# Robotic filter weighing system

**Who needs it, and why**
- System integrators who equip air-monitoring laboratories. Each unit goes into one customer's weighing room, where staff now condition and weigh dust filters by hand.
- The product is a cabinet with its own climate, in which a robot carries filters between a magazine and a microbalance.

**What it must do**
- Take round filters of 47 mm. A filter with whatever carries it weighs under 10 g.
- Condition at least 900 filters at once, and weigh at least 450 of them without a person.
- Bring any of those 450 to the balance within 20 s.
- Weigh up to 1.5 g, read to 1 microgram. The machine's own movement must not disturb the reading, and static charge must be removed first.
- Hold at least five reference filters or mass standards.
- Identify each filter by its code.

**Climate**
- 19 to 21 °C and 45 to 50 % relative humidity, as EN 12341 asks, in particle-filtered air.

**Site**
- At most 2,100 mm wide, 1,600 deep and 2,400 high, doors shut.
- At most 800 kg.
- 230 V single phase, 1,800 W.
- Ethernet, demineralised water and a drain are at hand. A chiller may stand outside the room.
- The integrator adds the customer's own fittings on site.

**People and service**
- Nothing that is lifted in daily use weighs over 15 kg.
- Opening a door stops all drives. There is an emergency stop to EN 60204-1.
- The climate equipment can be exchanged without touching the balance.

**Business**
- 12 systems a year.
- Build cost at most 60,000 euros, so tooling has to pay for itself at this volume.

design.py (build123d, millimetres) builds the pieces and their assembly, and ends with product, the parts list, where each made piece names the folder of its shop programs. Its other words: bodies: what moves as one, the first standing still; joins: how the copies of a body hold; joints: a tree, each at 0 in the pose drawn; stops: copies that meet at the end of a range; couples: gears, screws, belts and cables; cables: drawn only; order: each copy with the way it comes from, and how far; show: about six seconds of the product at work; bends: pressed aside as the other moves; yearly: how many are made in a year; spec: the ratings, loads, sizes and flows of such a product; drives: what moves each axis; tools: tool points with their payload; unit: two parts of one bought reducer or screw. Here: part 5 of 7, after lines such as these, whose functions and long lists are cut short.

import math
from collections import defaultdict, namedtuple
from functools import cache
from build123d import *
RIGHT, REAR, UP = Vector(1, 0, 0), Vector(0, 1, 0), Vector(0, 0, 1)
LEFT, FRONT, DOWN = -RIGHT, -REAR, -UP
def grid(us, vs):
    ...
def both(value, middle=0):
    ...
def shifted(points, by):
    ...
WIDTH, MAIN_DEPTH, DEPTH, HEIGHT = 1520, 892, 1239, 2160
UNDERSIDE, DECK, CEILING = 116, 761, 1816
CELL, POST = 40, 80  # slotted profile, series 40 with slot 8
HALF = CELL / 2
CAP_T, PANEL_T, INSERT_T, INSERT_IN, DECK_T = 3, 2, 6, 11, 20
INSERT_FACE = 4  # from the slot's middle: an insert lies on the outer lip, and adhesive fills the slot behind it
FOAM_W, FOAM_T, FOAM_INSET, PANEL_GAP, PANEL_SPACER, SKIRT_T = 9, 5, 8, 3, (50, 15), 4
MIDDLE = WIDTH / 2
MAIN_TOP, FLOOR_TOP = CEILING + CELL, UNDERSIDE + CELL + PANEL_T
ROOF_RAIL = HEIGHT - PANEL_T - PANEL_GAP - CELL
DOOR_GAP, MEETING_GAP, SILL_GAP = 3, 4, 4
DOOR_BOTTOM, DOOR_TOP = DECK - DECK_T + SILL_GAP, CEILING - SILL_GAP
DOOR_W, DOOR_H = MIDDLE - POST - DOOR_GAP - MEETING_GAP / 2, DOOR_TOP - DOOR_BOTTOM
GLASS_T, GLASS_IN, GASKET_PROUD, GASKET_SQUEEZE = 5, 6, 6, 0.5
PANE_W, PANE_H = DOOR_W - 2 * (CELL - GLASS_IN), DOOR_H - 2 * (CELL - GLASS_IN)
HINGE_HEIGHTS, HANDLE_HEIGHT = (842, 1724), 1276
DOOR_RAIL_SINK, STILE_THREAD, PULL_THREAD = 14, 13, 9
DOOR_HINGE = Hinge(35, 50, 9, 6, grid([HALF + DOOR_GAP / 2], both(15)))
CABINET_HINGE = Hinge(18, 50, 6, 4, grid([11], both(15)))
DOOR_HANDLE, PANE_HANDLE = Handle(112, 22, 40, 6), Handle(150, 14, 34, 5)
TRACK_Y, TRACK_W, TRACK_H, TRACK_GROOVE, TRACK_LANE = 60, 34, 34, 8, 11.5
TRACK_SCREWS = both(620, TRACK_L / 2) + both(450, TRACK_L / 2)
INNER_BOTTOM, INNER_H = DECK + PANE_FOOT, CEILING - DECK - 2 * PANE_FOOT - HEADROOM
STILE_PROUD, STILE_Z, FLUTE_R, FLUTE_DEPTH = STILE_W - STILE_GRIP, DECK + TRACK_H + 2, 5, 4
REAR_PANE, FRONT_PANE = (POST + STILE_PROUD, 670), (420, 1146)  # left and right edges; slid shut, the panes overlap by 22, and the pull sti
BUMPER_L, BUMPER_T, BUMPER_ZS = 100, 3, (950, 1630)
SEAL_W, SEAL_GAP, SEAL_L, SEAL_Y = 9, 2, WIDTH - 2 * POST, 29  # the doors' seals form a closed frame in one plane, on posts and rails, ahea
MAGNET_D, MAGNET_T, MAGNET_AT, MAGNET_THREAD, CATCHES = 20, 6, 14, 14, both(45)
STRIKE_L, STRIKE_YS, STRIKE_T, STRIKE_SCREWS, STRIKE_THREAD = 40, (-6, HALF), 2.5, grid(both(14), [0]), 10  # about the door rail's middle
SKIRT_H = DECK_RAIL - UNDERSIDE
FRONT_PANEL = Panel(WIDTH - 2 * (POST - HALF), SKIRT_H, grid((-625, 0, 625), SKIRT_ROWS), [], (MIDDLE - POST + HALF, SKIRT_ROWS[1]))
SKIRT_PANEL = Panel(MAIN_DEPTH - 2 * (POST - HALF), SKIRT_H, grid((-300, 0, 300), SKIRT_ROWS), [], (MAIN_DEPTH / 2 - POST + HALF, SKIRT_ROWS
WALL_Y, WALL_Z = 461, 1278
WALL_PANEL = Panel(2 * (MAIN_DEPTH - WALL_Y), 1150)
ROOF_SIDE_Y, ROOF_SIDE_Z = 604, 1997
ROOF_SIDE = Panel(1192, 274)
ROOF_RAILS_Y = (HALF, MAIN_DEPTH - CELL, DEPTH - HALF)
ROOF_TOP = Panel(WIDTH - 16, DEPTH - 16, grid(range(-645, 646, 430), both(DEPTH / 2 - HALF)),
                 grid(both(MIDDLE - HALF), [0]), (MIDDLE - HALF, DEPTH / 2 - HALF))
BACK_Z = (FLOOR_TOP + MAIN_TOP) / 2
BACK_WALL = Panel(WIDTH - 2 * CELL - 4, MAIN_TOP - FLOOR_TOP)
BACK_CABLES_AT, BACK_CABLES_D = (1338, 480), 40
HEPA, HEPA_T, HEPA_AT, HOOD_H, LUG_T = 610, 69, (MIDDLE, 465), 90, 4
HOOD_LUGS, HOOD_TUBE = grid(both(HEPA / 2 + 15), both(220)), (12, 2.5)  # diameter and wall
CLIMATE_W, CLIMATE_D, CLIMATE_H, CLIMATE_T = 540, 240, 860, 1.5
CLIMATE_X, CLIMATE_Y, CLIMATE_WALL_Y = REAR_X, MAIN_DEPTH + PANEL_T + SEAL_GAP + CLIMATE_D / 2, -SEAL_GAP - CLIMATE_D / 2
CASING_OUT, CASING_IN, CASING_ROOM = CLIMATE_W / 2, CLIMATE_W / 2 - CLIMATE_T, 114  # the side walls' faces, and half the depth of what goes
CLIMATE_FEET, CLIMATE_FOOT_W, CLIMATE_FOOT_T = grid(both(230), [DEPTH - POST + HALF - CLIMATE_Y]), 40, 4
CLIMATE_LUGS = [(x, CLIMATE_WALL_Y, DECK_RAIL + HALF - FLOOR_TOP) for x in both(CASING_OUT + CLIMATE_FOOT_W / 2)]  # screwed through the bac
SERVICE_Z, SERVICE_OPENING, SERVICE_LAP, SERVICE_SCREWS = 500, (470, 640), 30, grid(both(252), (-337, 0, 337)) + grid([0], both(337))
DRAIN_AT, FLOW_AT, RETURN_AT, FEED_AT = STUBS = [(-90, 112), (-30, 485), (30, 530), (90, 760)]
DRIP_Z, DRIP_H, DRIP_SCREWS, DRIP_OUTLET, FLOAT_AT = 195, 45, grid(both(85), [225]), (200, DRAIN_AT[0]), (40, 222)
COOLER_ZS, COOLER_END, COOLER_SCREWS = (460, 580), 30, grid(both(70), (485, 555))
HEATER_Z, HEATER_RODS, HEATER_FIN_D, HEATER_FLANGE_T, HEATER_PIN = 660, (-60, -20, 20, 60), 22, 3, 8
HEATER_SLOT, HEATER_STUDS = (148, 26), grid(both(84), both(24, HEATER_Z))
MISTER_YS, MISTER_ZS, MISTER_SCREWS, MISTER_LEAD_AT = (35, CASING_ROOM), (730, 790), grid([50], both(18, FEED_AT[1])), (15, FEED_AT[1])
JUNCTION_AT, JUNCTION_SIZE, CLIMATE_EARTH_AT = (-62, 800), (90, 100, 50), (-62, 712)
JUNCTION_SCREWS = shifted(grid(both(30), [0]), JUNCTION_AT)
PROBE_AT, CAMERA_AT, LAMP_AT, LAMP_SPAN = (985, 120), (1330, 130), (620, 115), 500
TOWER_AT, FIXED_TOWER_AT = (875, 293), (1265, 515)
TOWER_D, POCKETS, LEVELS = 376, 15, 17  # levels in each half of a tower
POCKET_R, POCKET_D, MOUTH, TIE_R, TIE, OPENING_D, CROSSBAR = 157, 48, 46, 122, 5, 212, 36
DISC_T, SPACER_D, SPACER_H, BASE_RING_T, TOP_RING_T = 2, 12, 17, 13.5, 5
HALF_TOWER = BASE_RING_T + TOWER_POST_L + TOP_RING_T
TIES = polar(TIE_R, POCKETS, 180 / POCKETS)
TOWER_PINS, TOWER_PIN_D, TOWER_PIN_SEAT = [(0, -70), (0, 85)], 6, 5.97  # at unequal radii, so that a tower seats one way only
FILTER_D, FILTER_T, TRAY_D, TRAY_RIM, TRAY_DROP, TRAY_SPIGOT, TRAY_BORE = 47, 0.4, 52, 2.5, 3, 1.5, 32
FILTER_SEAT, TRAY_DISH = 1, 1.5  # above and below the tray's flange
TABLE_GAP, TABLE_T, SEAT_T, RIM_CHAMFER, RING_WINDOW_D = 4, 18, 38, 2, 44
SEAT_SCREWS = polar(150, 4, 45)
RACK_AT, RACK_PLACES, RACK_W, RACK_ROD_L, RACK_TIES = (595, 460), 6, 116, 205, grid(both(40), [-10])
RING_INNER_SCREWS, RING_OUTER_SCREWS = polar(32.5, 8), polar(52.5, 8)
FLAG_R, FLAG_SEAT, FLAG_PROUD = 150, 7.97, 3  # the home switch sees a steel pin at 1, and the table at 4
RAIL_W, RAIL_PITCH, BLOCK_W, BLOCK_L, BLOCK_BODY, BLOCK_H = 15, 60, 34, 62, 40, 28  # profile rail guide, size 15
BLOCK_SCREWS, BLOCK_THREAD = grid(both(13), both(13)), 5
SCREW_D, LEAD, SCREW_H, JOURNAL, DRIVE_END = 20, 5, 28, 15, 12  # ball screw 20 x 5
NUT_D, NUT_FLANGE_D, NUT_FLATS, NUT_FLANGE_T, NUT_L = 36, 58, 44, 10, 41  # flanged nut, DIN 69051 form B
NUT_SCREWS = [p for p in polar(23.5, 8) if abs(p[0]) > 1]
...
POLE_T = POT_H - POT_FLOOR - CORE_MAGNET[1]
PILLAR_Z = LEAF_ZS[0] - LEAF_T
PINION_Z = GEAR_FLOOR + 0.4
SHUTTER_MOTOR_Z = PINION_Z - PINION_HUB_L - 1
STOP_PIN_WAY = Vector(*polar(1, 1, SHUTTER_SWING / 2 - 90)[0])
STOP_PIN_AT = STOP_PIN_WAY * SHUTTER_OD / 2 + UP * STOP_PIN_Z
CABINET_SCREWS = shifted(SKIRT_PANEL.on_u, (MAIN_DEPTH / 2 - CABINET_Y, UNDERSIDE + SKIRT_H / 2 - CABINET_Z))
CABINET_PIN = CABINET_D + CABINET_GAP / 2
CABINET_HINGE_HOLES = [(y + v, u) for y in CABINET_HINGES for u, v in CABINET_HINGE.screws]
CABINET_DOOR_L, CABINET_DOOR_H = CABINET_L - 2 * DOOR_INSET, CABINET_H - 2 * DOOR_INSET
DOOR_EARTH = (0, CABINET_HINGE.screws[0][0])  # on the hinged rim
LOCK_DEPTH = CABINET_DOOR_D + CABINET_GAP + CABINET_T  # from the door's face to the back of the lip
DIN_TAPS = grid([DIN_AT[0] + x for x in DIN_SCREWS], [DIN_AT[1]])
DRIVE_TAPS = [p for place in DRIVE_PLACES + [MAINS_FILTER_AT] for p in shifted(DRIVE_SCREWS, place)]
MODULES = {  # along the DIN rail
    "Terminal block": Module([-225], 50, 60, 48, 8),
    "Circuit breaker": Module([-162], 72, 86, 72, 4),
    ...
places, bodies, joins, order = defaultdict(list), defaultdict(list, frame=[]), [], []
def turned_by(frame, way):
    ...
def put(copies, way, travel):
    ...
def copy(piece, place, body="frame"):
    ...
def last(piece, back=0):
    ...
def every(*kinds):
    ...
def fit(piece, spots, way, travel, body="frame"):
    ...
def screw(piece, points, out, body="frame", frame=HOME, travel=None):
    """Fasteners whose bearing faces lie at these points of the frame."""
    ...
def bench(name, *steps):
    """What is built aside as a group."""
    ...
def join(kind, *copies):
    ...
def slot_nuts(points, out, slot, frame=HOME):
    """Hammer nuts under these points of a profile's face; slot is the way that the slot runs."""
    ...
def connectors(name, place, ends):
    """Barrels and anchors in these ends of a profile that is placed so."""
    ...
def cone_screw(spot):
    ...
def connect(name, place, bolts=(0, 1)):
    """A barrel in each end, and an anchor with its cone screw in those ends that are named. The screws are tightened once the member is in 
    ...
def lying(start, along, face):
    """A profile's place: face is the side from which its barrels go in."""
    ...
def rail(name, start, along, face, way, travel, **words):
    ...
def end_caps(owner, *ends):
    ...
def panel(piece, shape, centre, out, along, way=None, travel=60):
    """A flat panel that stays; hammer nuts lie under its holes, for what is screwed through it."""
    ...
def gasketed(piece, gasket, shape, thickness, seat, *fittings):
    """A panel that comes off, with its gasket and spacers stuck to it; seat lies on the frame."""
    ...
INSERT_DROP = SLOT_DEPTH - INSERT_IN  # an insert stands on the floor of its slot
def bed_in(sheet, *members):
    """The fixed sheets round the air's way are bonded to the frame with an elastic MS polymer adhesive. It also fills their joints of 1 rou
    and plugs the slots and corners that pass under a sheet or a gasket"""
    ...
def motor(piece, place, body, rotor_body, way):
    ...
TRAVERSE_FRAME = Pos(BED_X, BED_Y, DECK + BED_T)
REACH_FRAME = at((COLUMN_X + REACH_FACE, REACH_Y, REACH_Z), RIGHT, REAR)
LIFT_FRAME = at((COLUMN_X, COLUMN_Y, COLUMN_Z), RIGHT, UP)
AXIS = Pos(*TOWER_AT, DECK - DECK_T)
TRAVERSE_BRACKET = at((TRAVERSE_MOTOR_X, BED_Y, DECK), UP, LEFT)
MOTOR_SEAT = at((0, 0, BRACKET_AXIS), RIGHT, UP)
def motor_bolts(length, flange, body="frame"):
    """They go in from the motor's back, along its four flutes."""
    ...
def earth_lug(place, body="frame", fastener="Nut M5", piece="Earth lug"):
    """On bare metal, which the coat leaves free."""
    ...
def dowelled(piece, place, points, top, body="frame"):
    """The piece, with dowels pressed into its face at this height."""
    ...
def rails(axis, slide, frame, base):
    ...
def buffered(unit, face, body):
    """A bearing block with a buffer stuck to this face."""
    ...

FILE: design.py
def spindle(axis, slide, frame, base, carriage, nut, carrier):
    """A ball screw with its nut, what the nut is bolted to, and its two bearing blocks."""
    body, along = f"{axis} screw", turned_by(frame, RIGHT)
    shoulder = frame * at((slide.fixed, 0, SCREW_H), RIGHT, UP)
    idle = frame * at((slide.floating + BEARING_W / 2, 0, SCREW_H), LEFT, UP)
    fixed = buffered([copy("Fixed block", frame * Pos(slide.fixed, 0, 0), base), copy("Fixed bearings", shoulder, body)], frame * at((slide.fixed, 0, SCREW_H), LEFT), base)
    floating = buffered([copy("Floating block", frame * Pos(slide.floating, 0, 0), base), copy("Floating bearing", idle, body)], frame * at((slide.floating + FLOATING_L / 2, 0, SCREW_H), RIGHT), base)
    steps = [put([copy(f"{axis.title()} screw", shoulder, body), copy("Ball nut", nut, carriage)], along, 10), put(carrier, turned_by(nut, DOWN), slide.length),
             screw("Cap screw M6x25", on(NUT_SCREWS, NUT_FLANGE_T), UP, carriage, nut), put(fixed, along, 140), fit("Lock nut", shoulder * Pos(0, 0, FIXED_L + 1), along, 100, body),
             put(floating, -along, 40), fit("Circlip", idle * Pos(0, 0, BEARING_W), -along, 20, body)]
    join("snap", last("Circlip"), f"{axis.title()} screw-1")
    return steps


def support_bolts(slide, frame, base):
    return screw("Cap screw M6x45", on(support_screws(slide), SUPPORT_EAR - 6.5), UP, base, frame)


def slide_motor(axis, slide, frame, base, piece):
    bracket = frame * at((slide.fixed + FIXED_L, 0, -PLATE_T), DOWN, RIGHT)
    flange = bracket * MOTOR_SEAT
    unit = bench("Motor", fit("Belt bracket", bracket, UP, 10, base), motor(piece, flange, base, f"{axis} rotor", turned_by(bracket, LEFT)), motor_bolts(30, flange, base),
                 screw("Washer M5", on(MOTOR_SCREWS, BRACKET_T), UP, base, flange), screw("Stiff nut M5", on(MOTOR_SCREWS, BRACKET_T + WASHERS[5][2]), UP, base, flange))
    return [put(unit, turned_by(frame, DOWN), 30), screw("Cap screw M5x20", on(bracket_screws(slide), -5), UP, base, frame)]


def belt_drive(axis, slide, frame, base):
    """The belt is looped round both pulleys, which then go on together. Set screws go in with thread locker."""
    hub, along, wheels, grubs = slide.fixed + FIXED_L + BRACKET_T + 1, turned_by(frame, RIGHT), [], []
    for wheel, z, side, shaft, owner in (("Screw pulley", SCREW_H, UP, DRIVE_END, f"{axis} screw"), ("Motor pulley", SCREW_H - BELT_CENTRES, DOWN, MOTOR_SHAFT, f"{axis} rotor")):
        place = frame * at((hub, 0, z), RIGHT, side)
        wheels.append(fit(wheel, place, along, 40, owner))
        grubs.append(screw("Set screw M4x8", [(shaft / 2 + 7, 0, 3.5)], RIGHT, owner, place, 20))
    belt = copy("Belt", frame * at((hub + 9.5, 0, SCREW_H - BELT_CENTRES / 2), RIGHT, UP), base)
    looped = {"put": [belt], "in_place": "wound"}  # an endless belt, laid over the loose pulleys
    return [put(bench("Belt drive", *wheels, looped), along, 80), *grubs]


def guide_blocks(slide, frame, position, body):
    """They slide on over the rails' driven end; the nipples point away from each other."""
    steps = []
    for k, offset in enumerate(slide.blocks):
        turn = Rot(0, 0, 180 * (k + 1 < len(slide.blocks)))
        for y in both(slide.gauge / 2):
            steps.append(fit("Guide block", frame * Pos(position + offset, y, 0) * turn, turned_by(frame, RIGHT), slide.length - position - offset + 160, body))
    return steps


def end_switches(slide, frame, base, ends=(0, 1)):
    for end in ends:
        spot = switches(slide)[end]
        yield fit("Home switch" if end == slide.home else "Limit switch", frame * Pos(*spot, 0), turned_by(frame, UP), 30, base)
        yield screw("Cap screw M3x16", on(shifted(SWITCH_SCREWS, spot), 10), UP, base, frame)


TRAVERSE_AT, REACH_AT, LIFT_AT = COLUMN_X - BED_X, COLUMN_Y - REACH_Y, NUT_BLOCK_Z - COLUMN_Z
CARRIAGE = TRAVERSE_FRAME * Pos(TRAVERSE_AT, 0, BLOCK_H)
SADDLE = REACH_FRAME * Pos(REACH_AT, 0, BLOCK_H)
NUT_BLOCK = LIFT_FRAME * Pos(LIFT_AT, 0, 0)
FORK = Pos(COLUMN_X + FORK_X, COLUMN_Y - FORK_REACH, NUT_BLOCK_Z - DROP - FORK_T)
CHAIN_ARM = LIFT_FRAME * at((REACH_CHAIN_Z - COLUMN_Z, 0, -PLATE_T), DOWN, LEFT)


def housed_nut(carriage, offset, body):
    housing = carriage * Pos(offset, 0, 0)
    return body, housing * at((-HOUSING_SIZE[0] / 2, 0, 0), LEFT, FRONT), copy("Nut housing", housing, body)


def lay_traverse():
    slide, frame, flange = TRAVERSE, TRAVERSE_FRAME, TRAVERSE_BRACKET * MOTOR_SEAT
    coupling = frame * at((slide.fixed + 46, 0, SCREW_H), RIGHT, UP)
    steps = spindle("traverse", slide, frame, "frame", *housed_nut(CARRIAGE, TRAVERSE_NUT, "carriage"))
    steps += [fit("Coupling", coupling, RIGHT, 40, "traverse screw"), screw("Set screw M4x8", [(DRIVE_END / 2 + 7, 0, 6)], RIGHT, "traverse screw", coupling, 20)]
    unit = bench("Traverse screw", *steps)
    order.extend([fit("Bed", frame, UP, 120), screw("Cap screw M6x25", on(BED_SCREWS, -7), UP, frame=frame), *rails("traverse", slide, frame, "frame"), put(unit, UP, 120), support_bolts(slide, frame, "frame")])
    order.extend([fit("Motor bracket", TRAVERSE_BRACKET, UP, 100), screw("Cap screw M5x20", on(DECK_BRACKET_SCREWS, DECK + BRACKET_T - BRACKET_SINK), UP),
                  motor("Servo motor", flange, "frame", "traverse screw", RIGHT), motor_bolts(20, flange), screw("Set screw M4x8", [(MOTOR_SHAFT / 2 + 7, 0, 36)], RIGHT, "traverse screw", coupling, 20)])
    order.extend([*guide_blocks(slide, frame, TRAVERSE_AT, "carriage"), *end_switches(slide, frame, "frame")])
    order.extend([put(dowelled("Carriage", CARRIAGE, CARRIAGE_DOWELS, CARRIAGE_T, "carriage"), UP, 60), screw("Cap screw M4x35", on(block_screws(slide), 30.5), UP, "carriage", CARRIAGE),
                  screw("Cap screw M5x20", on(shifted(NUT_HOUSING_SCREWS, (TRAVERSE_NUT, 0)), CARRIAGE_T - 5.5), UP, "carriage", CARRIAGE)])


SHELF = Pos(COLUMN_X + REACH_BACK, CHAIN_Y, CHAIN_SHELF_Z)
MAST = at((COLUMN_X + REACH_BACK, MAST_Y, REACH_CHAIN_Z), LEFT, UP)


def lay_reach():
    slide, frame, top = REACH, REACH_FRAME, CARRIAGE * Pos(0, 0, CARRIAGE_T)
    upright = bench("Reach plate", fit("Reach plate", frame, RIGHT, 10, "carriage"), fit("Foot bar", top * Pos(FOOT_BAR_X, FOOT_BAR_Y, 0), LEFT, 20, "carriage"),
                    fit("Gusset", top * at((REACH_BACK, GUSSET_Y, 0), FRONT, RIGHT), LEFT, 40, "carriage"), screw("Cap screw M6x20", on(FOOT_BAR_SCREWS + GUSSET_SCREWS, -8), UP, "carriage", frame),
                    *rails("reach", slide, frame, "carriage"), *guide_blocks(slide, frame, REACH_AT, "column"))
    order.extend([put(upright, UP, 60), screw("Cap screw M6x45", on(CARRIAGE_TAPS[:2], FOOT_BAR[2] - 7), UP, "carriage", top), screw("Cap screw M6x30", on(CARRIAGE_TAPS[2:], 18), UP, "carriage", top)])
    order.extend([*slide_motor("reach", slide, frame, "carriage", "Servo motor"), put(bench("Reach screw", *spindle("reach", slide, frame, "carriage", *housed_nut(SADDLE, REACH_NUT, "column"))), RIGHT, 60), support_bolts(slide, frame, "carriage")])
    order.extend([*belt_drive("reach", slide, frame, "carriage"), *end_switches(slide, frame, "carriage")])
    saddle = dowelled("Saddle", SADDLE, SADDLE_DOWELS, SADDLE_T, "column")
    order.extend([put(saddle, RIGHT, 60), screw("Cap screw M4x35", on([p for p in block_screws(slide) if p[1] not in COLUMN_ROWS], 30.5), UP, "column", SADDLE),
                  screw("Cap screw M5x16", on(shifted(NUT_HOUSING_SCREWS, (REACH_NUT, 0)), SADDLE_T - 5.5), UP, "column", SADDLE)])
    order.extend([fit("Chain shelf", SHELF, LEFT, 30, "carriage"), screw("Cap screw M5x16", on(SHELF_SCREWS, -PLATE_T - SHELF_T), DOWN, "carriage", frame),
                  fit("Chain mast", MAST, LEFT, 30, "carriage"), screw("Cap screw M5x16", on(MAST_TAPS, -PLATE_T - MAST_T), DOWN, "carriage", frame)])


DUCT_X = COLUMN_X - PLATE_T - DUCT_OFFSET - DUCT_W / 2


def lay_lift():
    slide, frame = LIFT, LIFT_FRAME
    carrier = dowelled("Nut block", NUT_BLOCK, DROP_DOWELS, NUT_BLOCK_STEP, "fork")
    unit = bench("Lift screw", *spindle("lift", slide, frame, "column", "fork", NUT_BLOCK * at((NUT_SEAT, 0, SCREW_H), RIGHT, REAR), carrier))
    steps = [fit("Column", frame, RIGHT, 10, "column"), *rails("lift", slide, frame, "column"), *guide_blocks(slide, frame, LIFT_AT, "fork"), *end_switches(slide, frame, "column", [1])]
    steps += [fit("Stop block", [frame * Pos(*p, 0) for p in LIFT_STOPS], RIGHT, 30, "column"), screw("Cap screw M4x20", on([p for stop in LIFT_STOPS for p in shifted(STOP_SCREWS, stop)], STOP_SIZE[2] - 6), UP, "column", frame)]
    steps += [*slide_motor("lift", slide, frame, "column", "Brake motor"), put(unit, RIGHT, 60), support_bolts(slide, frame, "column"), screw("Cap screw M4x20", on(shifted(BLOCK_SCREWS, (0, -slide.gauge / 2)), NUT_BLOCK_FACE - 7.5), UP, "fork", NUT_BLOCK),
              screw("Cap screw M4x10", on(shifted(BLOCK_SCREWS, (0, slide.gauge / 2)), NUT_BLOCK_STEP - 5.5), UP, "fork", NUT_BLOCK), *belt_drive("lift", slide, frame, "column")]
    brake = frame * at((BRAKE_X, 0, SCREW_H), RIGHT, UP)
    braked = bench("Screw brake", fit("Brake bracket", frame, UP, 10, "column"), put([copy("Screw brake", brake, "column"), copy("Screw brake hub", brake, "lift screw")], UP, 30),
                   screw("Cap screw M4x10", on(BRAKE_SCREWS, -BRAKE_SHEET), DOWN, "column", brake))
    steps += [put(braked, UP, 60), screw("Cap screw M4x10", on(BRAKE_TAPS, BRAKE_SHEET), UP, "column", frame),
              screw("Set screw M4x6", [(BRAKE_BORE / 2 + 5, 0, BRAKE_L + 4)], RIGHT, "lift screw", brake, 20)]
    steps += [fit("Chain arm", CHAIN_ARM, LEFT, 20, "column"), screw("Sunk screw M4x12", on(grid(ARM_SCREWS, [slide.gauge / 2]), ARM_T), UP, "column", CHAIN_ARM)]
    steps += [screw("Carrier spacer", on(DUCT_TAPS, -PLATE_T), DOWN, "column", frame), fit("Cable carrier", at((DUCT_X, DUCT_Y, DUCT_ZS[0]), REAR, LEFT), LEFT, 20, "column"),
              screw("Cap screw M4x40", on(DUCT_TAPS, -PLATE_T - DUCT_OFFSET - DUCT_T), DOWN, "column", frame)]
    steps.append({"put": [copy("Cable tie", Pos(DUCT_X, DUCT_Y, z), "column") for z in DUCT_TIES], "in_place": "tied"})
    join("tie", "Cable carrier-1", *every("Cable tie"))
    for points, out in ((EDGE_CLIPS, REAR), (BACK_CLIPS, DOWN)):
        steps += [fit("Lead clip", [frame * at(p, out, RIGHT) for p in points], turned_by(frame, out), 20, "column"), screw("Cap screw M3x8", [out * LEAD_CLIP_TAB + p for p in points], out, "column", frame)]
    steps.append(screw("Cord gland", [(CORD_EAR, ARM_CHAIN_Y, 0)], DOWN, "column", CHAIN_ARM))
    order.extend([put(bench("Column", *steps), RIGHT, 60), screw("Cap screw M4x50", on(COLUMN_SCREWS, -4.5), UP, "column", frame, 150), *end_switches(slide, frame, "column", [0])])
    fork = bench("Fork", fit("Drop bracket", NUT_BLOCK, UP, 10, "fork"), fit("Fork", FORK, DOWN, 20, "fork"), screw("Sunk screw M4x12", [(x, FORK_REACH - y, 0) for x, y in FORK_SCREWS], DOWN, "fork", FORK),
                 fit("Filter sensor", NUT_BLOCK, REAR, 20, "fork"), screw("Cap screw M3x10", [(x, DROP_LEG[0] - EYE_TAB, z) for x, z in EYE_SCREWS], FRONT, "fork", NUT_BLOCK),
                 screw("Cord gland", on([CORD_AT], NUT_BLOCK_STEP), DOWN, "fork", NUT_BLOCK))
    order.extend([put(fork, RIGHT, 40), screw("Cap screw M4x16", on(DROP_SCREWS, NUT_BLOCK_FACE - 4.5), UP, "fork", NUT_BLOCK)])

TRAVERSE_CHAIN_AT = at((TRAVERSE_LOOP, CHAIN_Y, DECK + CHAIN_H / 2 + TRAVERSE_CHAIN.radius), FRONT, RIGHT)
REACH_CHAIN_AT = at((COLUMN_X - PLATE_T - ARM_T - CHAIN_H / 2 - REACH_CHAIN.radius, REACH_LOOP, REACH_CHAIN_Z), DOWN, FRONT)


def lay_chains():
    for piece, chain, place, ends in (("Traverse chain", TRAVERSE_CHAIN, TRAVERSE_CHAIN_AT, (("frame", 12), ("carriage", 8))), ("Reach chain", REACH_CHAIN, REACH_CHAIN_AT, (("column", 8), ("carriage", 8)))):
        for name, run, y, (body, length) in zip((piece, f"{piece} end"), (chain.first, chain.second), both(chain.radius), ends):
            bracket = place * Pos(run, y, 0)
            order.append(fit(name, bracket, turned_by(place, REAR), 30, body))
            order.append(screw(f"Sunk screw M4x{length}", [(-CHAIN_PITCH / 2, 3 - CHAIN_H / 2, z) for z in CHAIN_SCREWS], REAR, body, bracket, 25))


def trays(spots, under, body, way):
    """Trays with their filters, laid on this copy."""
    for spot in spots:
        tray = fit("Tray", spot, UP, 10, body)
        paper = fit("Filter", spot * Pos(0, 0, FILTER_SEAT), UP, 10, body)
        join("rests", last("Tray"), under)
        join("rests", last("Filter"), last("Tray"))
        yield {"put": [bench("Tray", tray, paper)], "path": [[0, 0, 6], list(turned_by(spot, way) * 60)]}


def half_tower(frame, body):
    """The discs are hung on one post; the others come down inside them and move out into the notches. Then the rings go on."""
    posts = [frame * Rot(0, 0, (k + 0.5) * 360 / POCKETS) * Pos(TIE_R, 0, BASE_RING_T) for k in range(POCKETS)]
    slid = lambda piece, place, post, way: {"put": [copy(piece, place, body)], "path": [list(turned_by(post, way) * 2 * SPACER_D), [0, 0, HALF_TOWER]]}
    steps = [fit("Tower post", posts[0], UP, 10, body)]
    steps += [slid("Disc", frame * Pos(0, 0, level(k + 1) - DISC_T), posts[0], RIGHT) for k in range(LEVELS)]
    steps += [slid("Tower post", post, post, LEFT) for post in posts[1:]]
    for k in range(LEVELS):
        join("rests", last("Disc", k), *(last("Tower post", post) for post in range(0, POCKETS, 5)))
    base = bench("Base ring", fit("Base ring", frame, UP, 10, body), pins := fit("Dowel 6x16", [frame * Pos(*p, -4.5) for p in TOWER_PINS], DOWN, 20, body))
    join("press", last("Base ring"), *pins["put"])
    join("glue", last("Base ring"), *(last("Tower post", post) for post in range(POCKETS)))  # retaining compound; it sets with the top ring screwed down
    steps += [put(base, DOWN, 20), fit("Top ring", frame * Pos(0, 0, HALF_TOWER - TOP_RING_T), UP, 20, body), screw("Cap screw M5x16", on(TIES, HALF_TOWER), UP, body, frame)]
    return put(bench("Half tower", *steps), UP, 30)


TABLE_TOP = DECK + TABLE_GAP + TABLE_T


def lay_towers():
    table = AXIS * Pos(0, 0, HUB_TOP) * Rot(0, 0, 90)
    flagged = bench("Turntable", fit("Turntable", table, UP, 10, "turntable"), fit("Dowel 8x16", table * Pos(0, -FLAG_R, -FLAG_PROUD), DOWN, 20, "turntable"))
    join("press", "Turntable-1", "Dowel 8x16-1")
    order.extend([put(flagged, UP, 30), screw("Cap screw M5x40", on(RING_INNER_SCREWS, TABLE_T - 6), UP, "turntable", table)])
    stool = Pos(*FIXED_TOWER_AT, DECK + SPACER_H) * Rot(0, 0, -90)
    order.extend([fit("Spacer", [stool * Pos(*p, -SPACER_H) for p in SEAT_SCREWS], UP, 20), fit("Fixed seat", stool, UP, 30), screw("Cap screw M5x50", on(SEAT_SCREWS, SEAT_T - 16), UP, frame=stool)])
    for frame, under, body in ((table * Pos(0, 0, TABLE_T), "Turntable-1", "turntable"), (stool * Pos(0, 0, SEAT_T), "Fixed seat-1", "frame")):
        discs_before = len(places["Disc"])
        for half in range(2):
            order.append(half_tower(frame * Pos(0, 0, half * HALF_TOWER), body))
            join("rests", last("Base ring"), under)
            under = last("Top ring")
        for tier in (1, 2):
            pockets = [k for k in range(POCKETS) if (body, tier, k) != ("turntable", 2, 0)]  # that tray is on the fork
            order.extend(trays([frame * Rot(0, 0, 360 * k / POCKETS) * Pos(POCKET_R, 0, level(tier)) for k in pockets], f"Disc-{discs_before + tier}", body, RIGHT))


def lay_rack():
    frame, z = Pos(*RACK_AT, DECK), 0
    order.append(fit("Rack rod", [frame * Pos(*p, RACK_STACK + 10) for p in RACK_TIES], UP, 30))
    for layer in "SSS" + "DS" * RACK_PLACES + "S":
        if layer == "S":
            order.append(fit("Spacer", [frame * Pos(*p, z) for p in RACK_TIES], UP, RACK_STACK + 20 - z))
        else:
            order.append(fit("Shelf", frame * Pos(0, 0, z) * Rot(0, 0, 90), UP, RACK_STACK + 20 - z))
        z += SPACER_H if layer == "S" else DISC_T
    order.extend([fit("Rack hood", frame * at((0, -3, z + DISC_T), DOWN, LEFT), UP, 130), screw("Nut M5", on(RACK_TIES, z + DISC_T), UP, frame=frame)])
    order.extend([fit("Code reader", Pos(*READER_AT, DECK), UP, 40), screw("Cap screw M4x35", on(shifted(READER_SCREWS, READER_AT), DECK + 25), UP)])
    post = Pos(*SENSOR_POST_AT, DECK)
    order.extend([fit("Sensor post", post, UP, 30), fit("Balance probe", post * at((0, 0, PROBE_H), RIGHT), RIGHT, 90), screw("Set screw M4x6", [(0, 0, PROBE_H + 10)], UP, frame=post)])


BALANCE = Pos(*PAN_AT, BALANCE_Z)
CELL_BOARD = BALANCE * at((CELL_BOARD_AT[0], CHASSIS_HALF + CELL_BOARD_GAP, CELL_BOARD_AT[1]), REAR, LEFT)


def weigh_cell():
    """The flexures are screwed down in a jig that holds beam and hanger at null; the cell's stroke is some microns, so it has no joints"""
    (low, high), pot = LEAF_ZS, BALANCE * Pos(POT_X, 0, POT_Z)
    small = lambda length, points, out: screw(f"Cap screw M3x{length}", points, out, frame=BALANCE, travel=length + 2)
    upright = lambda x, z=0: BALANCE * at((x, 0, z), RIGHT, UP)
    former = BALANCE * Pos(POT_X, 0, BEAM_Z - FORMER_H)
    magnet = bench("Pot magnet", fit("Magnet pot", pot, UP, 10), fit("Core magnet", pot * Pos(0, 0, POT_FLOOR), UP, 30), fit("Pole plate", pot * Pos(0, 0, POT_H - POLE_T), UP, 20))
    beam = bench("Beam", fit("Coil former", former, UP, 10), fit("Force coil", former * Pos(0, 0, 1), DOWN, 20), fit("Cell beam", BALANCE * Pos(0, 0, BEAM_Z), UP, 20),
                 small(12, [(POT_X, 0, BEAM_Z + BEAM_T)], UP))
    hanger = bench("Hanger", fit("Hanger", upright(HANGER_X, low), RIGHT, 10), fit("Coupling strip", upright(BEAM_NOSE), LEFT, 10), small(6, [(BEAM_NOSE, 0, STRIP_FOOT_Z)], LEFT))
    arm = bench("Pan arm", fit("Pan arm", BALANCE * Pos(0, 0, PILLAR_Z - PAN_ARM_T), UP, 10), fit("Pan pillar", BALANCE * Pos(0, 0, PILLAR_Z), UP, 20), small(12, [(0, 0, PILLAR_Z - PAN_ARM_T)], DOWN))
    steps = [fit("Cell chassis", BALANCE, UP, 10), screw("Dowel 3x24", beside(CHASSIS_FACE - LIMIT_PIN_IN, LIMIT_PINS), RIGHT, frame=BALANCE, travel=20),
             put(magnet, UP, 70), screw("Cap screw M4x16", [(POT_X, 0, low + CHASSIS_RELIEF + 4.5)], DOWN, frame=BALANCE),
             put(beam, UP, 50), fit("Null sensor", BALANCE * Pos(WALL_FACE, 0, BEAM_MIDDLE), UP, 40), small(20, beside(CHASSIS_BACK, NULL_SCREWS), LEFT),
             fit("Pivot leaf", upright(CHASSIS_FACE), RIGHT, 20), small(6, beside(CHASSIS_FACE + LEAF_T, CHEEK_SCREWS + BEAM_SCREWS), RIGHT),
             put(hanger, RIGHT, 30), small(6, [(HANGER_X, 0, BEAM_MIDDLE)], RIGHT),
             fit("Guide leaf", BALANCE * Pos(0, 0, high), UP, 10), small(6, on(WALL_SCREWS + HANGER_SCREWS, high + LEAF_T), UP),
             fit("Guide leaf", BALANCE * at((0, 0, low), DOWN, RIGHT), DOWN, 30), small(6, on(WALL_SCREWS, PILLAR_Z), DOWN),
             put(arm, DOWN, 20), small(12, on(HANGER_SCREWS, PILLAR_Z - PAN_ARM_T), DOWN),
             screw("Board spacer", CELL_BOARD_TAPS, REAR, frame=BALANCE), fit("Cell board", CELL_BOARD, REAR, 20), screw("Cap screw M3x12", on(CELL_BOARD_SCREWS, BOARD_T), UP, frame=CELL_BOARD)]
    join("glue", "Core magnet-1", "Magnet pot-1", "Pole plate-1")
    join("glue", "Force coil-1", "Coil former-1")
    join("press", "Cell chassis-1", *every("Dowel 3x24"))
    return bench("Weigh cell", *steps)


def lay_balance():
    platform, under = Pos(*PLATFORM_AT, PLATFORM_Z), 4.5 - BALANCE_BASE_T
    guard = platform * at((-PLATFORM_SIZE[0] / 2 - GUARD_T, -PLATFORM_SIZE[1] / 2, 0), RIGHT, REAR)
    guarded = bench("Platform", fit("Platform", platform, UP, 10), fit("Lead guard", guard, LEFT, 20), screw("Button screw M4x10", on(GUARD_SCREWS, 0), DOWN, frame=guard))
    order.extend([put(guarded, UP, 30), screw("Cap screw M8x20", on(PLATFORM_POSTS, PLATFORM_T - 8.5), UP, frame=platform)])
    mesh = (PINION_ANGLE + SHUTTER_SWING) * GEAR_TEETH / PINION_TEETH + PINION_ANGLE + 180 + 180 / PINION_TEETH
    face, pinion = (BALANCE * Pos(*PINION_AT, z) * Rot(0, 0, mesh) for z in (SHUTTER_MOTOR_Z, PINION_Z))
    drive = bench("Shutter drive", put([copy("Shutter motor", face), copy("Shutter shaft", face, "pinion")], UP, 10), fit("Pinion", pinion, UP, 20, "pinion"),
                  screw("Set screw M3x4", [(5, 0, -PINION_HUB_L / 2)], RIGHT, "pinion", pinion, 15))
    shut = BALANCE * Pos(0, 0, GEAR_FLOOR) * Rot(0, 0, -SHUTTER_SWING)
    pinned = bench("Shutter", fit("Shutter", shut, UP, 10, "shutter"), fit("Dowel 3x12", shut * at(STOP_PIN_AT, -STOP_PIN_WAY), turned_by(shut, STOP_PIN_WAY), 20, "shutter"))
    pedestal = bench("Pedestal", fit("Pedestal", BALANCE, UP, 10), fit("Shutter bush", BALANCE * Pos(0, 0, GEAR_FLOOR), UP, 20), put(pinned, UP, 40), put(drive, UP, 160),
                     screw("Set screw M4x12", [(PINION_AT[0] - SHUTTER_MOTOR_D / 2 - 12, PINION_AT[1], MOTOR_GRIP_Z)], LEFT, frame=BALANCE),
                     fit("Tunnel gasket", BALANCE * at((PEDESTAL_BACK, 0, 0), LEFT, FRONT), LEFT, 10))
    pan = bench("Pan", *(fit(piece, BALANCE * Pos(0, 0, PAN_TOP - PAN_T), UP, 10) for piece in ("Pan stem", "Pan")))
    cover = bench("Electronics cover", fit("Electronics cover", BALANCE, UP, 10), screw("Panel socket", SOCKET_PLACES, LEFT, frame=BALANCE),
                  screw("Thin nut", [(x + COVER_WALL, y, z) for x, y, z in SOCKET_PLACES], RIGHT, frame=BALANCE, travel=20))
    steps = [fit("Balance base", BALANCE, UP, 10), fit("Dowel 3x12", BALANCE * Pos(*SHIELD_KEY, -9), UP, 20), screw("Balance grommet", on(BALANCE_CABLE_HOLES[1::2], -BALANCE_BASE_T), DOWN, frame=BALANCE),
             *earth_lug(BALANCE * Pos(*BALANCE_EARTH_AT, 0), fastener="Button screw M5x12")]
    steps += [put(weigh_cell(), UP, 20), put(pedestal, UP, 150), fit("Ionizer", BALANCE, UP, 160), screw("Cap screw M4x16", on(CELL_SCREWS + PEDESTAL_SCREWS + IONIZER_SCREWS, under), DOWN, frame=BALANCE),
              fit("Chamber plate", BALANCE * Pos(0, 0, PEDESTAL_H), UP, 120), screw("Sunk screw M3x10", on(CHAMBER_SCREWS, PEDESTAL_H + CHAMBER_PLATE_T), UP, frame=BALANCE),
              fit("Rest post", [BALANCE * Pos(*p, PEDESTAL_H) for p in REST_POSTS], UP, 120), fit("Tray rest", BALANCE * Pos(0, 0, PEDESTAL_H + REST_POST_H) * Rot(0, 0, 90), UP, 100),
              screw("Cap screw M3x30", on(REST_POSTS, PEDESTAL_H + REST_POST_H + DISC_T), UP, frame=BALANCE, travel=120), put(pan, UP, 110),
              fit("Chamber glass", BALANCE, UP, 120), fit("Chamber lid", BALANCE * Pos(0, 0, CHAMBER_TOP), UP, 20), fit("Lid glass", BALANCE * Pos(0, 0, CHAMBER_TOP + 3), UP, 10)]
    board = BALANCE * Pos(*BOARD_AT, REST_POST_H)
    steps += [fit("Rest post", [board * Pos(*p, -REST_POST_H) for p in BOARD_SCREWS], UP, 30), fit("Balance board", board, UP, 20), screw("Cap screw M3x30", on(BOARD_SCREWS, BOARD_T), UP, frame=board),
              fit("Cell cover", BALANCE, UP, 180), put(cover, UP, 180), screw("Tapping screw 2.9x19", on(COVER_SCREWS + CELL_COVER_SCREWS, under - 1), DOWN, frame=BALANCE)]
    hatch = BALANCE * at((COVER_END, 0, END_PLATE_Z), LEFT, FRONT)
    steps += [fit("End plate", hatch, LEFT, 20), screw("Tapping screw 2.9x9.5", on(END_PLATE_SCREWS, PANEL_T), UP, frame=hatch)]
    steps.append(fit("Balance foot", [BALANCE * Pos(*p, -BALANCE_BASE_T - FOOT_H) for p in BALANCE_FEET], DOWN, 20))
    shield = bench("Draught shield", fit("Draught shield", BALANCE, UP, 10), fit("Shield lid", BALANCE * Pos(0, 0, SHIELD_H), UP, 20))
    order.extend([put(bench("Balance", *steps), UP, 30), put(shield, UP, 200)])
    join("glue", "Shield lid-1", "Draught shield-1")
    join("rests", "Platform-1", *steps[-1]["put"])
    join("press", "Shutter-1", "Dowel 3x12-1")
    join("press", "Balance base-1", "Dowel 3x12-2")
    join("press", "Pedestal-1", "Shutter bush-1")
    join("glue", "Tunnel gasket-1", "Pedestal-1")
    join("weld", "Pan-1", "Pan stem-1")  # laser spots
    join("rests", "Pan stem-1", "Pan pillar-1")
    join("glue", "Chamber glass-1", "Chamber plate-1")
    join("rests", "Chamber lid-1", "Chamber glass-1")
    join("glue", "Lid glass-1", "Chamber lid-1")
    join("rests", "Draught shield-1", "Balance base-1")
    order.extend(trays([FORK * Pos(0, 0, FORK_RISE + TRAY_DROP)], "Fork-1", "fork", UP))


WALL_GROMMET = at((BACK_CABLES_AT[0], MAIN_DEPTH + PANEL_T, BACK_CABLES_AT[1]), REAR, RIGHT)


def roof_bolts(spots, way, travel):
    """They slide into the top rails' slots, the farthest first, and the roof's posts come down on them."""
    order.extend(fit("Connector bolt", spot, way, travel) for spot in sorted(spots, key=lambda spot: spot.position.dot(way)))


def lay_roof():
    z, high = CEILING + HALF, ROOF_RAIL + HALF
    sides = ((HALF, LEFT), (WIDTH - HALF, RIGHT))
    posts = [((x, HALF, MAIN_TOP), FRONT) for x in (CELL, WIDTH - CELL)] + [((x, y, MAIN_TOP), out) for y in (MAIN_DEPTH - CELL, DEPTH - CELL) for x, out in sides]
    feet = [spot for start, face in posts for spot in connectors("Roof post", lying(start, UP, face), [0])]
    mullion = (MIDDLE, DEPTH - HALF, MAIN_TOP)
    mullion_feet = connectors("Roof mullion", lying(mullion, UP, FRONT), [0])
    order.extend(step for post in places["Post"] for step in connect("Post", post))
    for post, x, turn in (("Post-2", POST, 0), ("Post-4", WIDTH - POST, -90)):
        order.append(fit("Post cover", Pos(x, MAIN_DEPTH - POST, DECK + 1) * Rot(0, 0, turn), UP, CEILING - DECK + 20))
        bed_in(last("Post cover"), post)
    for y in (CELL, MAIN_DEPTH - CELL):
        order.append(rail("Top long rail", (CELL, y, z), RIGHT, UP, RIGHT, WIDTH))
    for x, out in sides:
        roof_bolts([s for s in feet if abs(s.position.X - x + out.X * CELL) < 1], out, 80)
    for x, out in sides:
        order.append(rail("Top side rail", (x, CAP_T, z), REAR, out, FRONT, DEPTH))
        roof_bolts([s for s in feet if abs(s.position.X - x) < 1 and s.position.Y < DEPTH - CELL], FRONT, DEPTH)
        order.extend(end_caps(last("Top side rail"), ((x, CAP_T, z), FRONT)))
    order.append(rail("Top rear rail", (CAP_T, DEPTH - HALF, z), RIGHT, UP, RIGHT, WIDTH + 20))
    roof_bolts(mullion_feet, RIGHT, MIDDLE + CELL)
    for x, out in sides:
        roof_bolts([s for s in feet if abs(s.position.X - x) < 1 and s.position.Y > DEPTH - CELL], out, 40)
        order.extend(end_caps("Top rear rail-1", ((x + out.X * (HALF - CAP_T), DEPTH - HALF, z), out)))
    order.extend(slot_nuts([(CLIMATE_X + x, MAIN_DEPTH, FLOOR_TOP + z) for x, _, z in CLIMATE_LUGS], REAR, RIGHT))
    panel("Back wall", BACK_WALL, (MIDDLE, MAIN_DEPTH, BACK_Z), REAR, LEFT, way=UP, travel=BACK_WALL.height + 20)
    bed_in("Back wall-1", "Post-2", "Post-4", "Deck long rail-2", "Top long rail-2", "Floor-1")
    order.append(fit("Wall grommet", WALL_GROMMET, REAR, 50))
    join("snap", "Wall grommet-1", "Back wall-1")
    lay_ceiling()
    for start, face in posts:
        order.append(rail("Roof post", start, UP, face, UP, 50, bolts=(1,)))
    order.extend([rail("Roof mullion", mullion, UP, FRONT, UP, 50, bolts=()), *map(cone_screw, feet + mullion_feet)])
    for x, out in sides:
        order.extend([rail("Roof sill", (x, CELL, MAIN_TOP + PANEL_T + HALF), REAR, out, UP, 300), rail("Rear bay head", (x, MAIN_DEPTH, MAIN_TOP + HALF), REAR, out, UP, 300)])
    order.append(rail("Long rail", (POST, HALF, MAIN_TOP + HALF), RIGHT, REAR, UP, 300))
    order.append(fit("Roof insert", at((MIDDLE, HALF - INSERT_FACE + INSERT_T, (MAIN_TOP + CELL + ROOF_RAIL) / 2 - INSERT_DROP), FRONT, RIGHT), UP, 280))
    order.append(rail("Roof cross rail", (CELL, HALF, high), RIGHT, FRONT, RIGHT, WIDTH))
    bed_in("Roof insert-1", last("Long rail"), "Roof post-1", "Roof post-2", "Roof cross rail-1")
    for x, out in sides:
        order.append(rail("Roof side rail", (x, CAP_T, high), REAR, out, FRONT, DEPTH + 20))
    for y in ROOF_RAILS_Y[1:]:
        order.append(rail("Roof cross rail", (CELL, y, high), RIGHT, FRONT, REAR, DEPTH - y + 40))
    for k, (x, _) in enumerate(sides):
        order.extend(end_caps(f"Roof side rail-{k + 1}", ((x, CAP_T, high), FRONT), ((x, DEPTH - CAP_T, high), REAR)))


def lay_ceiling():
    top, hepa = MAIN_TOP + PANEL_T, Pos(*HEPA_AT, MAIN_TOP)
    steps = [fit("Ceiling", Pos(0, 0, MAIN_TOP), UP, 10), screw("Clinch nut M6", on(HOOD_LUGS, 0), DOWN, frame=hepa)]
    join("press", "Ceiling-1", *steps[-1]["put"])
    steps += [fit("Climate probe", Pos(*PROBE_AT, MAIN_TOP), DOWN, 30), fit("Camera", Pos(*CAMERA_AT, MAIN_TOP), DOWN, 30), screw("Gland nut", on([PROBE_AT, CAMERA_AT], top), UP)]
    steps += [fit("Roof grommet", Pos(*LAMP_AT, top), UP, 20)]
    steps += [fit("Lamp", Pos(*LAMP_AT, MAIN_TOP), DOWN, 20), screw("Cap screw M4x10", on(grid(both(LAMP_SPAN / 2, LAMP_AT[0]), [LAMP_AT[1]]), top), UP)]
    order.extend([put(bench("Ceiling", *steps), UP, 220), fit("Hepa filter", hepa * Pos(0, 0, PANEL_T), UP, 40),
                  screw("Hood spacer", on(HOOD_LUGS, PANEL_T), UP, frame=hepa), fit("Fan module", hepa * Pos(0, 0, PANEL_T + HEPA_T), UP, 40), screw("Cap screw M6x80", on(HOOD_LUGS, PANEL_T + HEPA_T + LUG_T), UP, frame=hepa)])
    join("rests", "Hepa filter-1", "Ceiling-1")
    bed_in("Ceiling-1", *every("Top long rail", "Top side rail"))


CLIMATE = Pos(CLIMATE_X, CLIMATE_Y, FLOOR_TOP)


def lay_climate():
    unit, back, drip = CLIMATE, CLIMATE * at((0, CLIMATE_D / 2 - CLIMATE_T, SERVICE_Z), REAR, LEFT), CLIMATE * Pos(0, 0, DRIP_Z)
    outside = lambda piece, points, out=RIGHT: screw(piece, beside(out.X * CASING_OUT, points), out, frame=unit)
    both_sides = lambda piece, points: [outside(piece, points, out) for out in (LEFT, RIGHT)]
    wall = lambda point, along: unit * at((CASING_OUT, *point), RIGHT, along)
    lugs = [fit("Climate lug", unit * at((out.X * CASING_OUT, y, z), UP * out.X, out), out, 20) for out, (_, y, z) in zip((LEFT, RIGHT), CLIMATE_LUGS)]
    frame = bench("Climate back", fit("Climate back", back, REAR, 10), nuts := screw("Clinch nut M4", on(SERVICE_SCREWS, 0), DOWN, frame=back))
    studs = fit("Stud M5x16", [unit * at(p, RIGHT) for p in beside(CASING_IN, HEATER_STUDS + [CLIMATE_EARTH_AT])], LEFT, 30)
    steps = [fit("Climate casing", unit, UP, 10), studs, fit("Climate base", unit, DOWN, 20), put(frame, REAR, 20), *lugs]
    join("press", "Climate back-1", *nuts["put"])
    join("press", "Climate casing-1", *studs["put"])
    join("weld", "Climate casing-1", *every("Climate base", "Climate back", "Climate lug"))  # TIG, from outside
    join("weld", "Climate base-1", "Climate back-1")
    nuts = [screw("Clinch nut M4", beside(out.X * (CASING_IN - CLIMATE_T), DRIP_SCREWS), -out, frame=unit) for out in (LEFT, RIGHT)]
    tray = bench("Drip tray", fit("Drip tray", drip, UP, 10), *nuts, screw("Tray drain", on([DRIP_OUTLET], CLIMATE_T), UP, frame=drip), screw("Lock ring", on([DRIP_OUTLET], 0), DOWN, frame=drip))
    join("press", "Drip tray-1", *nuts[0]["put"], *nuts[1]["put"])
    steps += [put(tray, UP, CLIMATE_H), *both_sides("Button screw M4x8", DRIP_SCREWS), screw("Float switch", beside(CASING_IN - CLIMATE_T, [FLOAT_AT]), LEFT, frame=unit), outside("Gland nut", [FLOAT_AT])]
    steps += [fit("Cooling coil", unit, UP, CLIMATE_H), *both_sides("Button screw M5x12", COOLER_SCREWS)]
    steps += [fit("Air heater", unit * Pos(CASING_OUT, 0, HEATER_Z), RIGHT, CLIMATE_W + 20), screw("Nut M5", beside(CASING_OUT + HEATER_FLANGE_T, HEATER_STUDS), RIGHT, frame=unit)]
    steps += [*earth_lug(wall(CLIMATE_EARTH_AT, UP)), fit("Junction box", wall(JUNCTION_AT, REAR), RIGHT, 20), screw("Button screw M4x8", beside(CASING_IN, JUNCTION_SCREWS), LEFT, frame=unit)]
    steps += [fit("Humidifier", unit, UP, CLIMATE_H - MISTER_ZS[0] + 10), *both_sides("Button screw M5x12", MISTER_SCREWS), outside("Quick coupling", STUBS[1:]), outside("Casing grommet", [DRAIN_AT, MISTER_LEAD_AT])]
    join("snap", "Climate casing-1", *every("Casing grommet"))
    steps += [fit("Service cover", back * Pos(0, 0, CLIMATE_T), REAR, 20), screw("Button screw M4x6", on(SERVICE_SCREWS, 2 * CLIMATE_T), UP, frame=back)]
    steps.append(fit("Inlet gasket", unit * at((0, -CLIMATE_D / 2, 0), FRONT, RIGHT), FRONT, 20))
    join("glue", "Inlet gasket-1", "Climate casing-1")
    order.extend([put(bench("Climate unit", *steps), REAR, DEPTH - MAIN_DEPTH + 20), screw("Cap screw M6x14", [REAR * CLIMATE_FOOT_T + p for p in CLIMATE_LUGS], REAR, frame=unit),
                  screw("Cap screw M6x14", on(CLIMATE_FEET, CLIMATE_FOOT_T), UP, frame=unit)])


def sliding_pane(name, edges, lane, left_stile, right_stile):
    """A pane with stiles bonded to its edges."""
    body = name.lower()
    steps = [fit(name, Pos(edges[0], lane, INNER_BOTTOM), UP, 10, body)]
    if left_stile:
        steps.append(fit(left_stile, Pos(edges[0], lane, STILE_Z) * Rot(0, 0, 180), LEFT, 30, body))
    steps.append(fit(right_stile, Pos(edges[1], lane, STILE_Z), RIGHT, 30, body))
    join("glue", *(step["put"][0] for step in steps))
    return steps


def track(place):
    steps = [fit("Track", place, UP, 10), screw("Magnet cushion", in_magnet_seats(MAGNET_SINK), LEFT, frame=place), screw("Magnet", in_magnet_seats(MAGNET_T - MAGNET_PROUD), LEFT, frame=place),
             screw("Sunk screw M4x20", in_magnet_seats(-MAGNET_PROUD), LEFT, frame=place),  # with thread locker
             fit("Glide channel", [place * Pos(x, TRACK_H - TRACK_GROOVE, 0) for x in both(TRACK_LANE)], turned_by(place, REAR), 20)]
    join("glue", last("Track"), *steps[-1]["put"])
    return bench("Track", *steps)


def lay_inner_glazing():
    low, high = at((POST + 1, TRACK_Y, DECK), RIGHT, REAR), at((WIDTH - POST - 1, TRACK_Y, CEILING), LEFT, REAR)
    front_lane, rear_lane = both(TRACK_LANE, TRACK_Y)
    grip = at((FRONT_PANE[1] + STILE_PROUD, front_lane, PANE_HANDLE_Z), RIGHT, UP)
    rear = bench("Rear pane", *sliding_pane("Rear pane", REAR_PANE, rear_lane, "Pane stile", "Pane stile"))
    front = bench("Front pane", *sliding_pane("Front pane", FRONT_PANE, front_lane, None, "Pull stile"), fit("Pane handle", grip, RIGHT, 20, "front pane"),
                  screw("Cap screw M5x16", on(grid(both(PANE_HANDLE.span / 2), [0]), 9), UP, "front pane", grip))
    order.extend(slot_nuts([(0, 0, z) for z in TRACK_SCREWS], REAR, UP, high))
    order.append(put(bench("Inner glazing", put(track(low), UP, 10), put(rear, UP, 20), put(front, UP, 20), put(track(high), UP, 20)), FRONT, 120))
    order.extend(screw("Sunk screw M6x45", [(0, TRACK_H, z)], REAR, frame=place) for place in (low, high) for z in TRACK_SCREWS)
    order.append(fit("Pane bumper", [at((POST, front_lane, z), RIGHT, UP) for z in BUMPER_ZS], RIGHT, 20))
    join("glue", "Post-1", *every("Pane bumper"))
    for z, face, owner in ((DECK - DECK_T, UP, "Deck long rail-1"), (CEILING, DOWN, "Top long rail-1")):
        along = REAR.cross(face)
        order.append(fit("Door seal", lying((MIDDLE - along.X * SEAL_L / 2, SEAL_Y, z), along, face), face, 20))
        join("glue", last("Door seal"), owner)


HINGE_X = {"left door": POST + DOOR_GAP / 2, "right door": WIDTH - POST - DOOR_GAP / 2}


def upright_seal(x, face):
    along = REAR.cross(face)
    return lying((x, SEAL_Y, DOOR_TOP if along == DOWN else DOOR_BOTTOM), along, face)

def lay_door(body, inward, post):
    hinge_x = HINGE_X[body]
    edge = hinge_x + inward.X * DOOR_GAP / 2
    middle, low, high = edge + inward.X * DOOR_W / 2, DOOR_BOTTOM + CELL, DOOR_TOP - CELL
    steps = [fit("Door pane", Pos(middle - PANE_W / 2, HALF, low - GLASS_IN), UP, 10, body)]
    for piece, start, along, face in (("Cross gasket", (middle - SHORT_GASKET / 2, HALF, low - GLASS_IN), RIGHT, UP), ("Cross gasket", (middle - SHORT_GASKET / 2, HALF, high + GLASS_IN), RIGHT, DOWN),
                                      ("Upright gasket", (middle - PANE_W / 2, HALF, low), UP, RIGHT), ("Upright gasket", (middle + PANE_W / 2, HALF, low), UP, LEFT)):
        steps.append(fit(piece, lying(start, along, face), -face, 30, body))
    for piece, face in (("Hinge stile", inward), ("Handle stile", -inward)):
        steps.append(fit(piece, lying((middle - face.X * (DOOR_W - CELL) / 2, HALF, low), UP, face), -face, 30, body))
    for z, face in ((low - HALF, UP), (high + HALF, DOWN)):
        along = REAR.cross(face)
        place, strike = lying((middle - along.X * DOOR_RAIL_L / 2, HALF, z), along, face), at((MIDDLE + inward.X * CATCHES[0], CELL, z), REAR, LEFT)
        steps += [fit("Door rail", place, -face, 30, body), screw("Cap screw M8x40", [(0, DOOR_RAIL_SINK - HALF, z) for z in DOOR_RAIL_SCREWS], FRONT, body, place)]
        steps += end_caps(last("Door rail"), *(((middle + out.X * DOOR_RAIL_L / 2, HALF, z), out) for out in (LEFT, RIGHT)))
        steps += [fit("Strike", strike, REAR, 20, body), screw("Sunk screw M3x10", on(STRIKE_SCREWS, STRIKE_T), UP, body, strike)]
    grip = at((middle + inward.X * (DOOR_W - CELL) / 2, 0, HANDLE_HEIGHT), FRONT, UP)
    if inward == RIGHT:
        steps.append(fit("Meeting seal", upright_seal(MIDDLE - MEETING_GAP / 2, RIGHT), RIGHT, 20, body))
        join("glue", "Meeting seal-1", "Handle stile-1")
    steps += [fit("Door handle", grip, FRONT, 20, body), screw("Cap screw M6x20", on(grid(both(DOOR_HANDLE.span / 2), [0]), 9), UP, body, grip)]
    hinges = [at((hinge_x, 0, z), FRONT, inward) for z in HINGE_HEIGHTS]
    for kind, place in zip(("Switch", "Door"), hinges):
        steps += [put([copy(f"{kind} hinge base", place), copy(f"{kind} hinge leaf", place, body)], FRONT, 20), screw("Sunk screw M6x20", on(DOOR_HINGE.screws, DOOR_HINGE.thick), UP, body, place)]
    on_post, jamb = [(-u, v) for u, v in DOOR_HINGE.screws], hinge_x - inward.X * DOOR_GAP / 2
    order.append(fit("Lead sleeve", at((jamb - inward.X * HALF, 0, HINGE_HEIGHTS[0]), REAR), FRONT, POST + 10))
    order.append(fit("Jamb seal", upright_seal(jamb, inward), inward, 20))
    join("press", last("Lead sleeve"), post)
    join("glue", last("Jamb seal"), post)
    order.extend(step for place in hinges for step in slot_nuts(on(on_post, 0), UP, REAR, place))
    order.append(put(bench("Door", *steps), FRONT, 80))
    order.extend(screw("Sunk screw M6x20", on(on_post, DOOR_HINGE.thick), UP, frame=place) for place in hinges)


CABINET = at((WIDTH + PANEL_T, CABINET_Y, CABINET_Z), RIGHT, REAR)
BACKPLATE = CABINET * Pos(*BACKPLATE_AT, CABINET_T + SPACER_H + BACKPLATE_T)
ISOLATOR = CABINET * at((-CABINET_L / 2, *ISOLATOR_AT), LEFT, UP)
DOOR_FACE = CABINET_D + CABINET_GAP + CABINET_DOOR_D
LOCK_BODIES = ("lower lock", "upper lock")


def lay_cabinet():
    hinge_nuts = lambda side: [(CABINET_L / 2 - CABINET_T - DOOR_INSET * (side > 0), y, CABINET_PIN + side * u) for y, u in CABINET_HINGE_HOLES]
    hinge_screws = lambda side: [(CABINET_L / 2 + CABINET_HINGE.thick, y, z) for _, y, z in hinge_nuts(side)]
    steps = [fit("Cabinet", CABINET, RIGHT, 10), fit("Cabinet top", CABINET * at((0, CABINET_H / 2, 0), FRONT, RIGHT), UP, 30),
             fit("Cabinet bottom", CABINET * at((0, -CABINET_H / 2, 0), REAR, LEFT), DOWN, 30), screw("Clinch nut M4", hinge_nuts(-1), LEFT, frame=CABINET)]
    join("weld", "Cabinet-1", "Cabinet top-1", "Cabinet bottom-1")  # TIG, from outside
    join("press", "Cabinet-1", *steps[-1]["put"])
    steps.append(fit("Stud M5x30", [CABINET * Pos(*p, 0) for p in shifted(BACKPLATE_STUDS, BACKPLATE_AT)], LEFT, 40))
    join("press", "Cabinet-1", *steps[-1]["put"])
    steps += [fit("Stud M5x16", CABINET * Pos(*CABINET_EARTH_AT, 0), LEFT, 30), *earth_lug(CABINET * at((*CABINET_EARTH_AT, CABINET_T), UP, REAR))]
    join("press", "Cabinet-1", last("Stud M5x16"))
    steps += [screw("Gland", [(x, -CABINET_H / 2, z) for x, z in GLANDS], FRONT, frame=CABINET), screw("Gland nut", [(x, CABINET_T - CABINET_H / 2, z) for x, z in GLANDS], REAR, frame=CABINET)]
    order.extend([put(bench("Cabinet", *steps), RIGHT, 30), screw("Panel screw M6x14", on(CABINET_SCREWS, CABINET_T), UP, frame=CABINET)])
    order.append(fit("Trunk grommet", CABINET * Pos(*TRUNK_AT, CABINET_T), RIGHT, 20))
    steps = [fit("Backplate", BACKPLATE * Pos(0, 0, -BACKPLATE_T), RIGHT, 10), fit("Din rail", BACKPLATE * Pos(*DIN_AT, 0), RIGHT, 20), screw("Button screw M4x6", on(DIN_TAPS, 1), UP, frame=BACKPLATE)]
    for name, x in ((name, x) for name, module in MODULES.items() for x in module.xs):
        steps.append(fit(name, BACKPLATE * Pos(DIN_AT[0] + x, DIN_AT[1], 0), REAR, DIN_L / 2 - x + 90))
        join("clamp", last(name), "Din rail-1")
    steps += [fit("Servo drive", [BACKPLATE * Pos(*p, 0) for p in DRIVE_PLACES], RIGHT, 20), fit("Mains filter", BACKPLATE * Pos(*MAINS_FILTER_AT, 0), RIGHT, 20), screw("Button screw M4x8", on(DRIVE_TAPS, 3), UP, frame=BACKPLATE)]
    order.extend([fit("Spacer", [BACKPLATE * Pos(*p, -BACKPLATE_T - SPACER_H) for p in BACKPLATE_STUDS], RIGHT, 260), put(bench("Backplate", *steps), RIGHT, 260), screw("Nut M5", on(BACKPLATE_STUDS, 0), UP, frame=BACKPLATE)])
    order.extend([{"put": [copy("Isolator switch", ISOLATOR * Pos(0, 0, -CABINET_T))], "path": [[0, 50, 0], [120, 0, 0]]}, fit("Isolator plate", ISOLATOR, FRONT, 40),
                  screw("Sunk screw M4x16", on(ISOLATOR_SCREWS, 8), UP, frame=ISOLATOR), fit("Isolator knob", ISOLATOR, FRONT, 30), fit("Cabinet gasket", CABINET * Pos(0, 0, CABINET_D), RIGHT, 20)])
    join("press", "Isolator knob-1", "Isolator switch-1")
    join("glue", "Cabinet gasket-1", "Cabinet-1")
    door = "cabinet door"
    steps = [fit("Cabinet door", CABINET * at((0, 0, DOOR_FACE), DOWN, LEFT), RIGHT, 10, door), screw("Clinch nut M4", hinge_nuts(1), LEFT, door, CABINET)]
    join("press", "Cabinet door-1", *steps[-1]["put"])
    stud = CABINET * at((CABINET_DOOR_L / 2, DOOR_EARTH[0], CABINET_PIN + DOOR_EARTH[1]), LEFT, FRONT)
    steps += [fit("Stud M5x16", stud, REAR, 30, door), *earth_lug(stud * Pos(0, 0, CABINET_T), door)]
    join("press", "Cabinet door-1", last("Stud M5x16"))
    for point, body in zip(LOCKS, LOCK_BODIES):
        lock = CABINET * Pos(*point, DOOR_FACE)
        steps += [put([copy("Lock housing", lock, door), copy("Lock insert", lock, body)], RIGHT, 40), screw("Lock ring", [(0, 0, -CABINET_T)], DOWN, door, lock),
                  fit("Lock cam", lock * Pos(0, 0, -LOCK_DEPTH), LEFT, 20, body), screw("Washer M6", [(0, 0, -LOCK_DEPTH - CAM_T)], DOWN, body, lock),
                  screw("Cap screw M6x10", [(0, 0, -LOCK_DEPTH - CAM_T - WASHERS[6][2])], DOWN, body, lock)]
    order.append({"put": [bench("Cabinet door", *steps)], "path": [[0, 12, 0], [40, 0, 0]]})
    for y in CABINET_HINGES:
        place = CABINET * at((CABINET_L / 2, y, CABINET_PIN), RIGHT, UP)
        order.append(put([copy("Cabinet hinge base", place), copy("Cabinet hinge leaf", place, door)], REAR, 20))
    order.extend([screw("Sunk screw M4x10", hinge_screws(-1), RIGHT, frame=CABINET), screw("Sunk screw M4x16", hinge_screws(1), RIGHT, door, CABINET)])


TERMINAL = Pos(*TERMINAL_AT)


def lay_skin():
    skirt, face = UNDERSIDE + SKIRT_H / 2, -PANEL_GAP - SKIRT_T
    buttons = [(BUTTONS_X, face - BEZEL_T, z) for z in (STOP_Z, RESET_Z)]
    gasketed("Front panel", "Front gasket", FRONT_PANEL, SKIRT_T, at((MIDDLE, 0, skirt), FRONT, RIGHT), fit("Button bezel", at((BUTTONS_X, face, (STOP_Z + RESET_Z) / 2), FRONT, RIGHT), FRONT, 10),
             screw("Stop button", buttons[:1], FRONT, travel=60), screw("Reset button", buttons[1:], FRONT, travel=60), screw("Button ring", [(x, -PANEL_GAP, z) for x, _, z in buttons], REAR, travel=60))
    gasketed("Left panel", "Left gasket", SKIRT_PANEL, SKIRT_T, at((0, MAIN_DEPTH / 2, skirt), LEFT, FRONT))
    order.append(fit("Side grommet", at((face, *SIDE_SLOT_AT), LEFT, REAR), LEFT, 20))
    panel("Right panel", SKIRT_PANEL, (WIDTH, MAIN_DEPTH / 2, skirt), RIGHT, REAR)
    bed_in("Right panel-1", "Post-3", "Post-4", "Side rail-2", "Deck side rail-2")
    for k, (x, out) in enumerate(((0, LEFT), (WIDTH, RIGHT)), 1):
        panel("Wall panel", WALL_PANEL, (x, WALL_Y, WALL_Z), out, REAR)
        panel("Roof side panel", ROOF_SIDE, (x, ROOF_SIDE_Y, ROOF_SIDE_Z), out, REAR)
        bed_in(f"Wall panel-{k}", f"Post-{2 * k - 1}", f"Post-{2 * k}", f"Deck side rail-{k}", f"Top side rail-{k}")
        bed_in(f"Roof side panel-{k}", f"Roof sill-{k}", f"Rear bay head-{k + 4}", f"Roof side rail-{k}")
    gasketed("Roof panel", "Roof gasket", ROOF_TOP, PANEL_T, Pos(MIDDLE, DEPTH / 2, ROOF_RAIL + CELL))
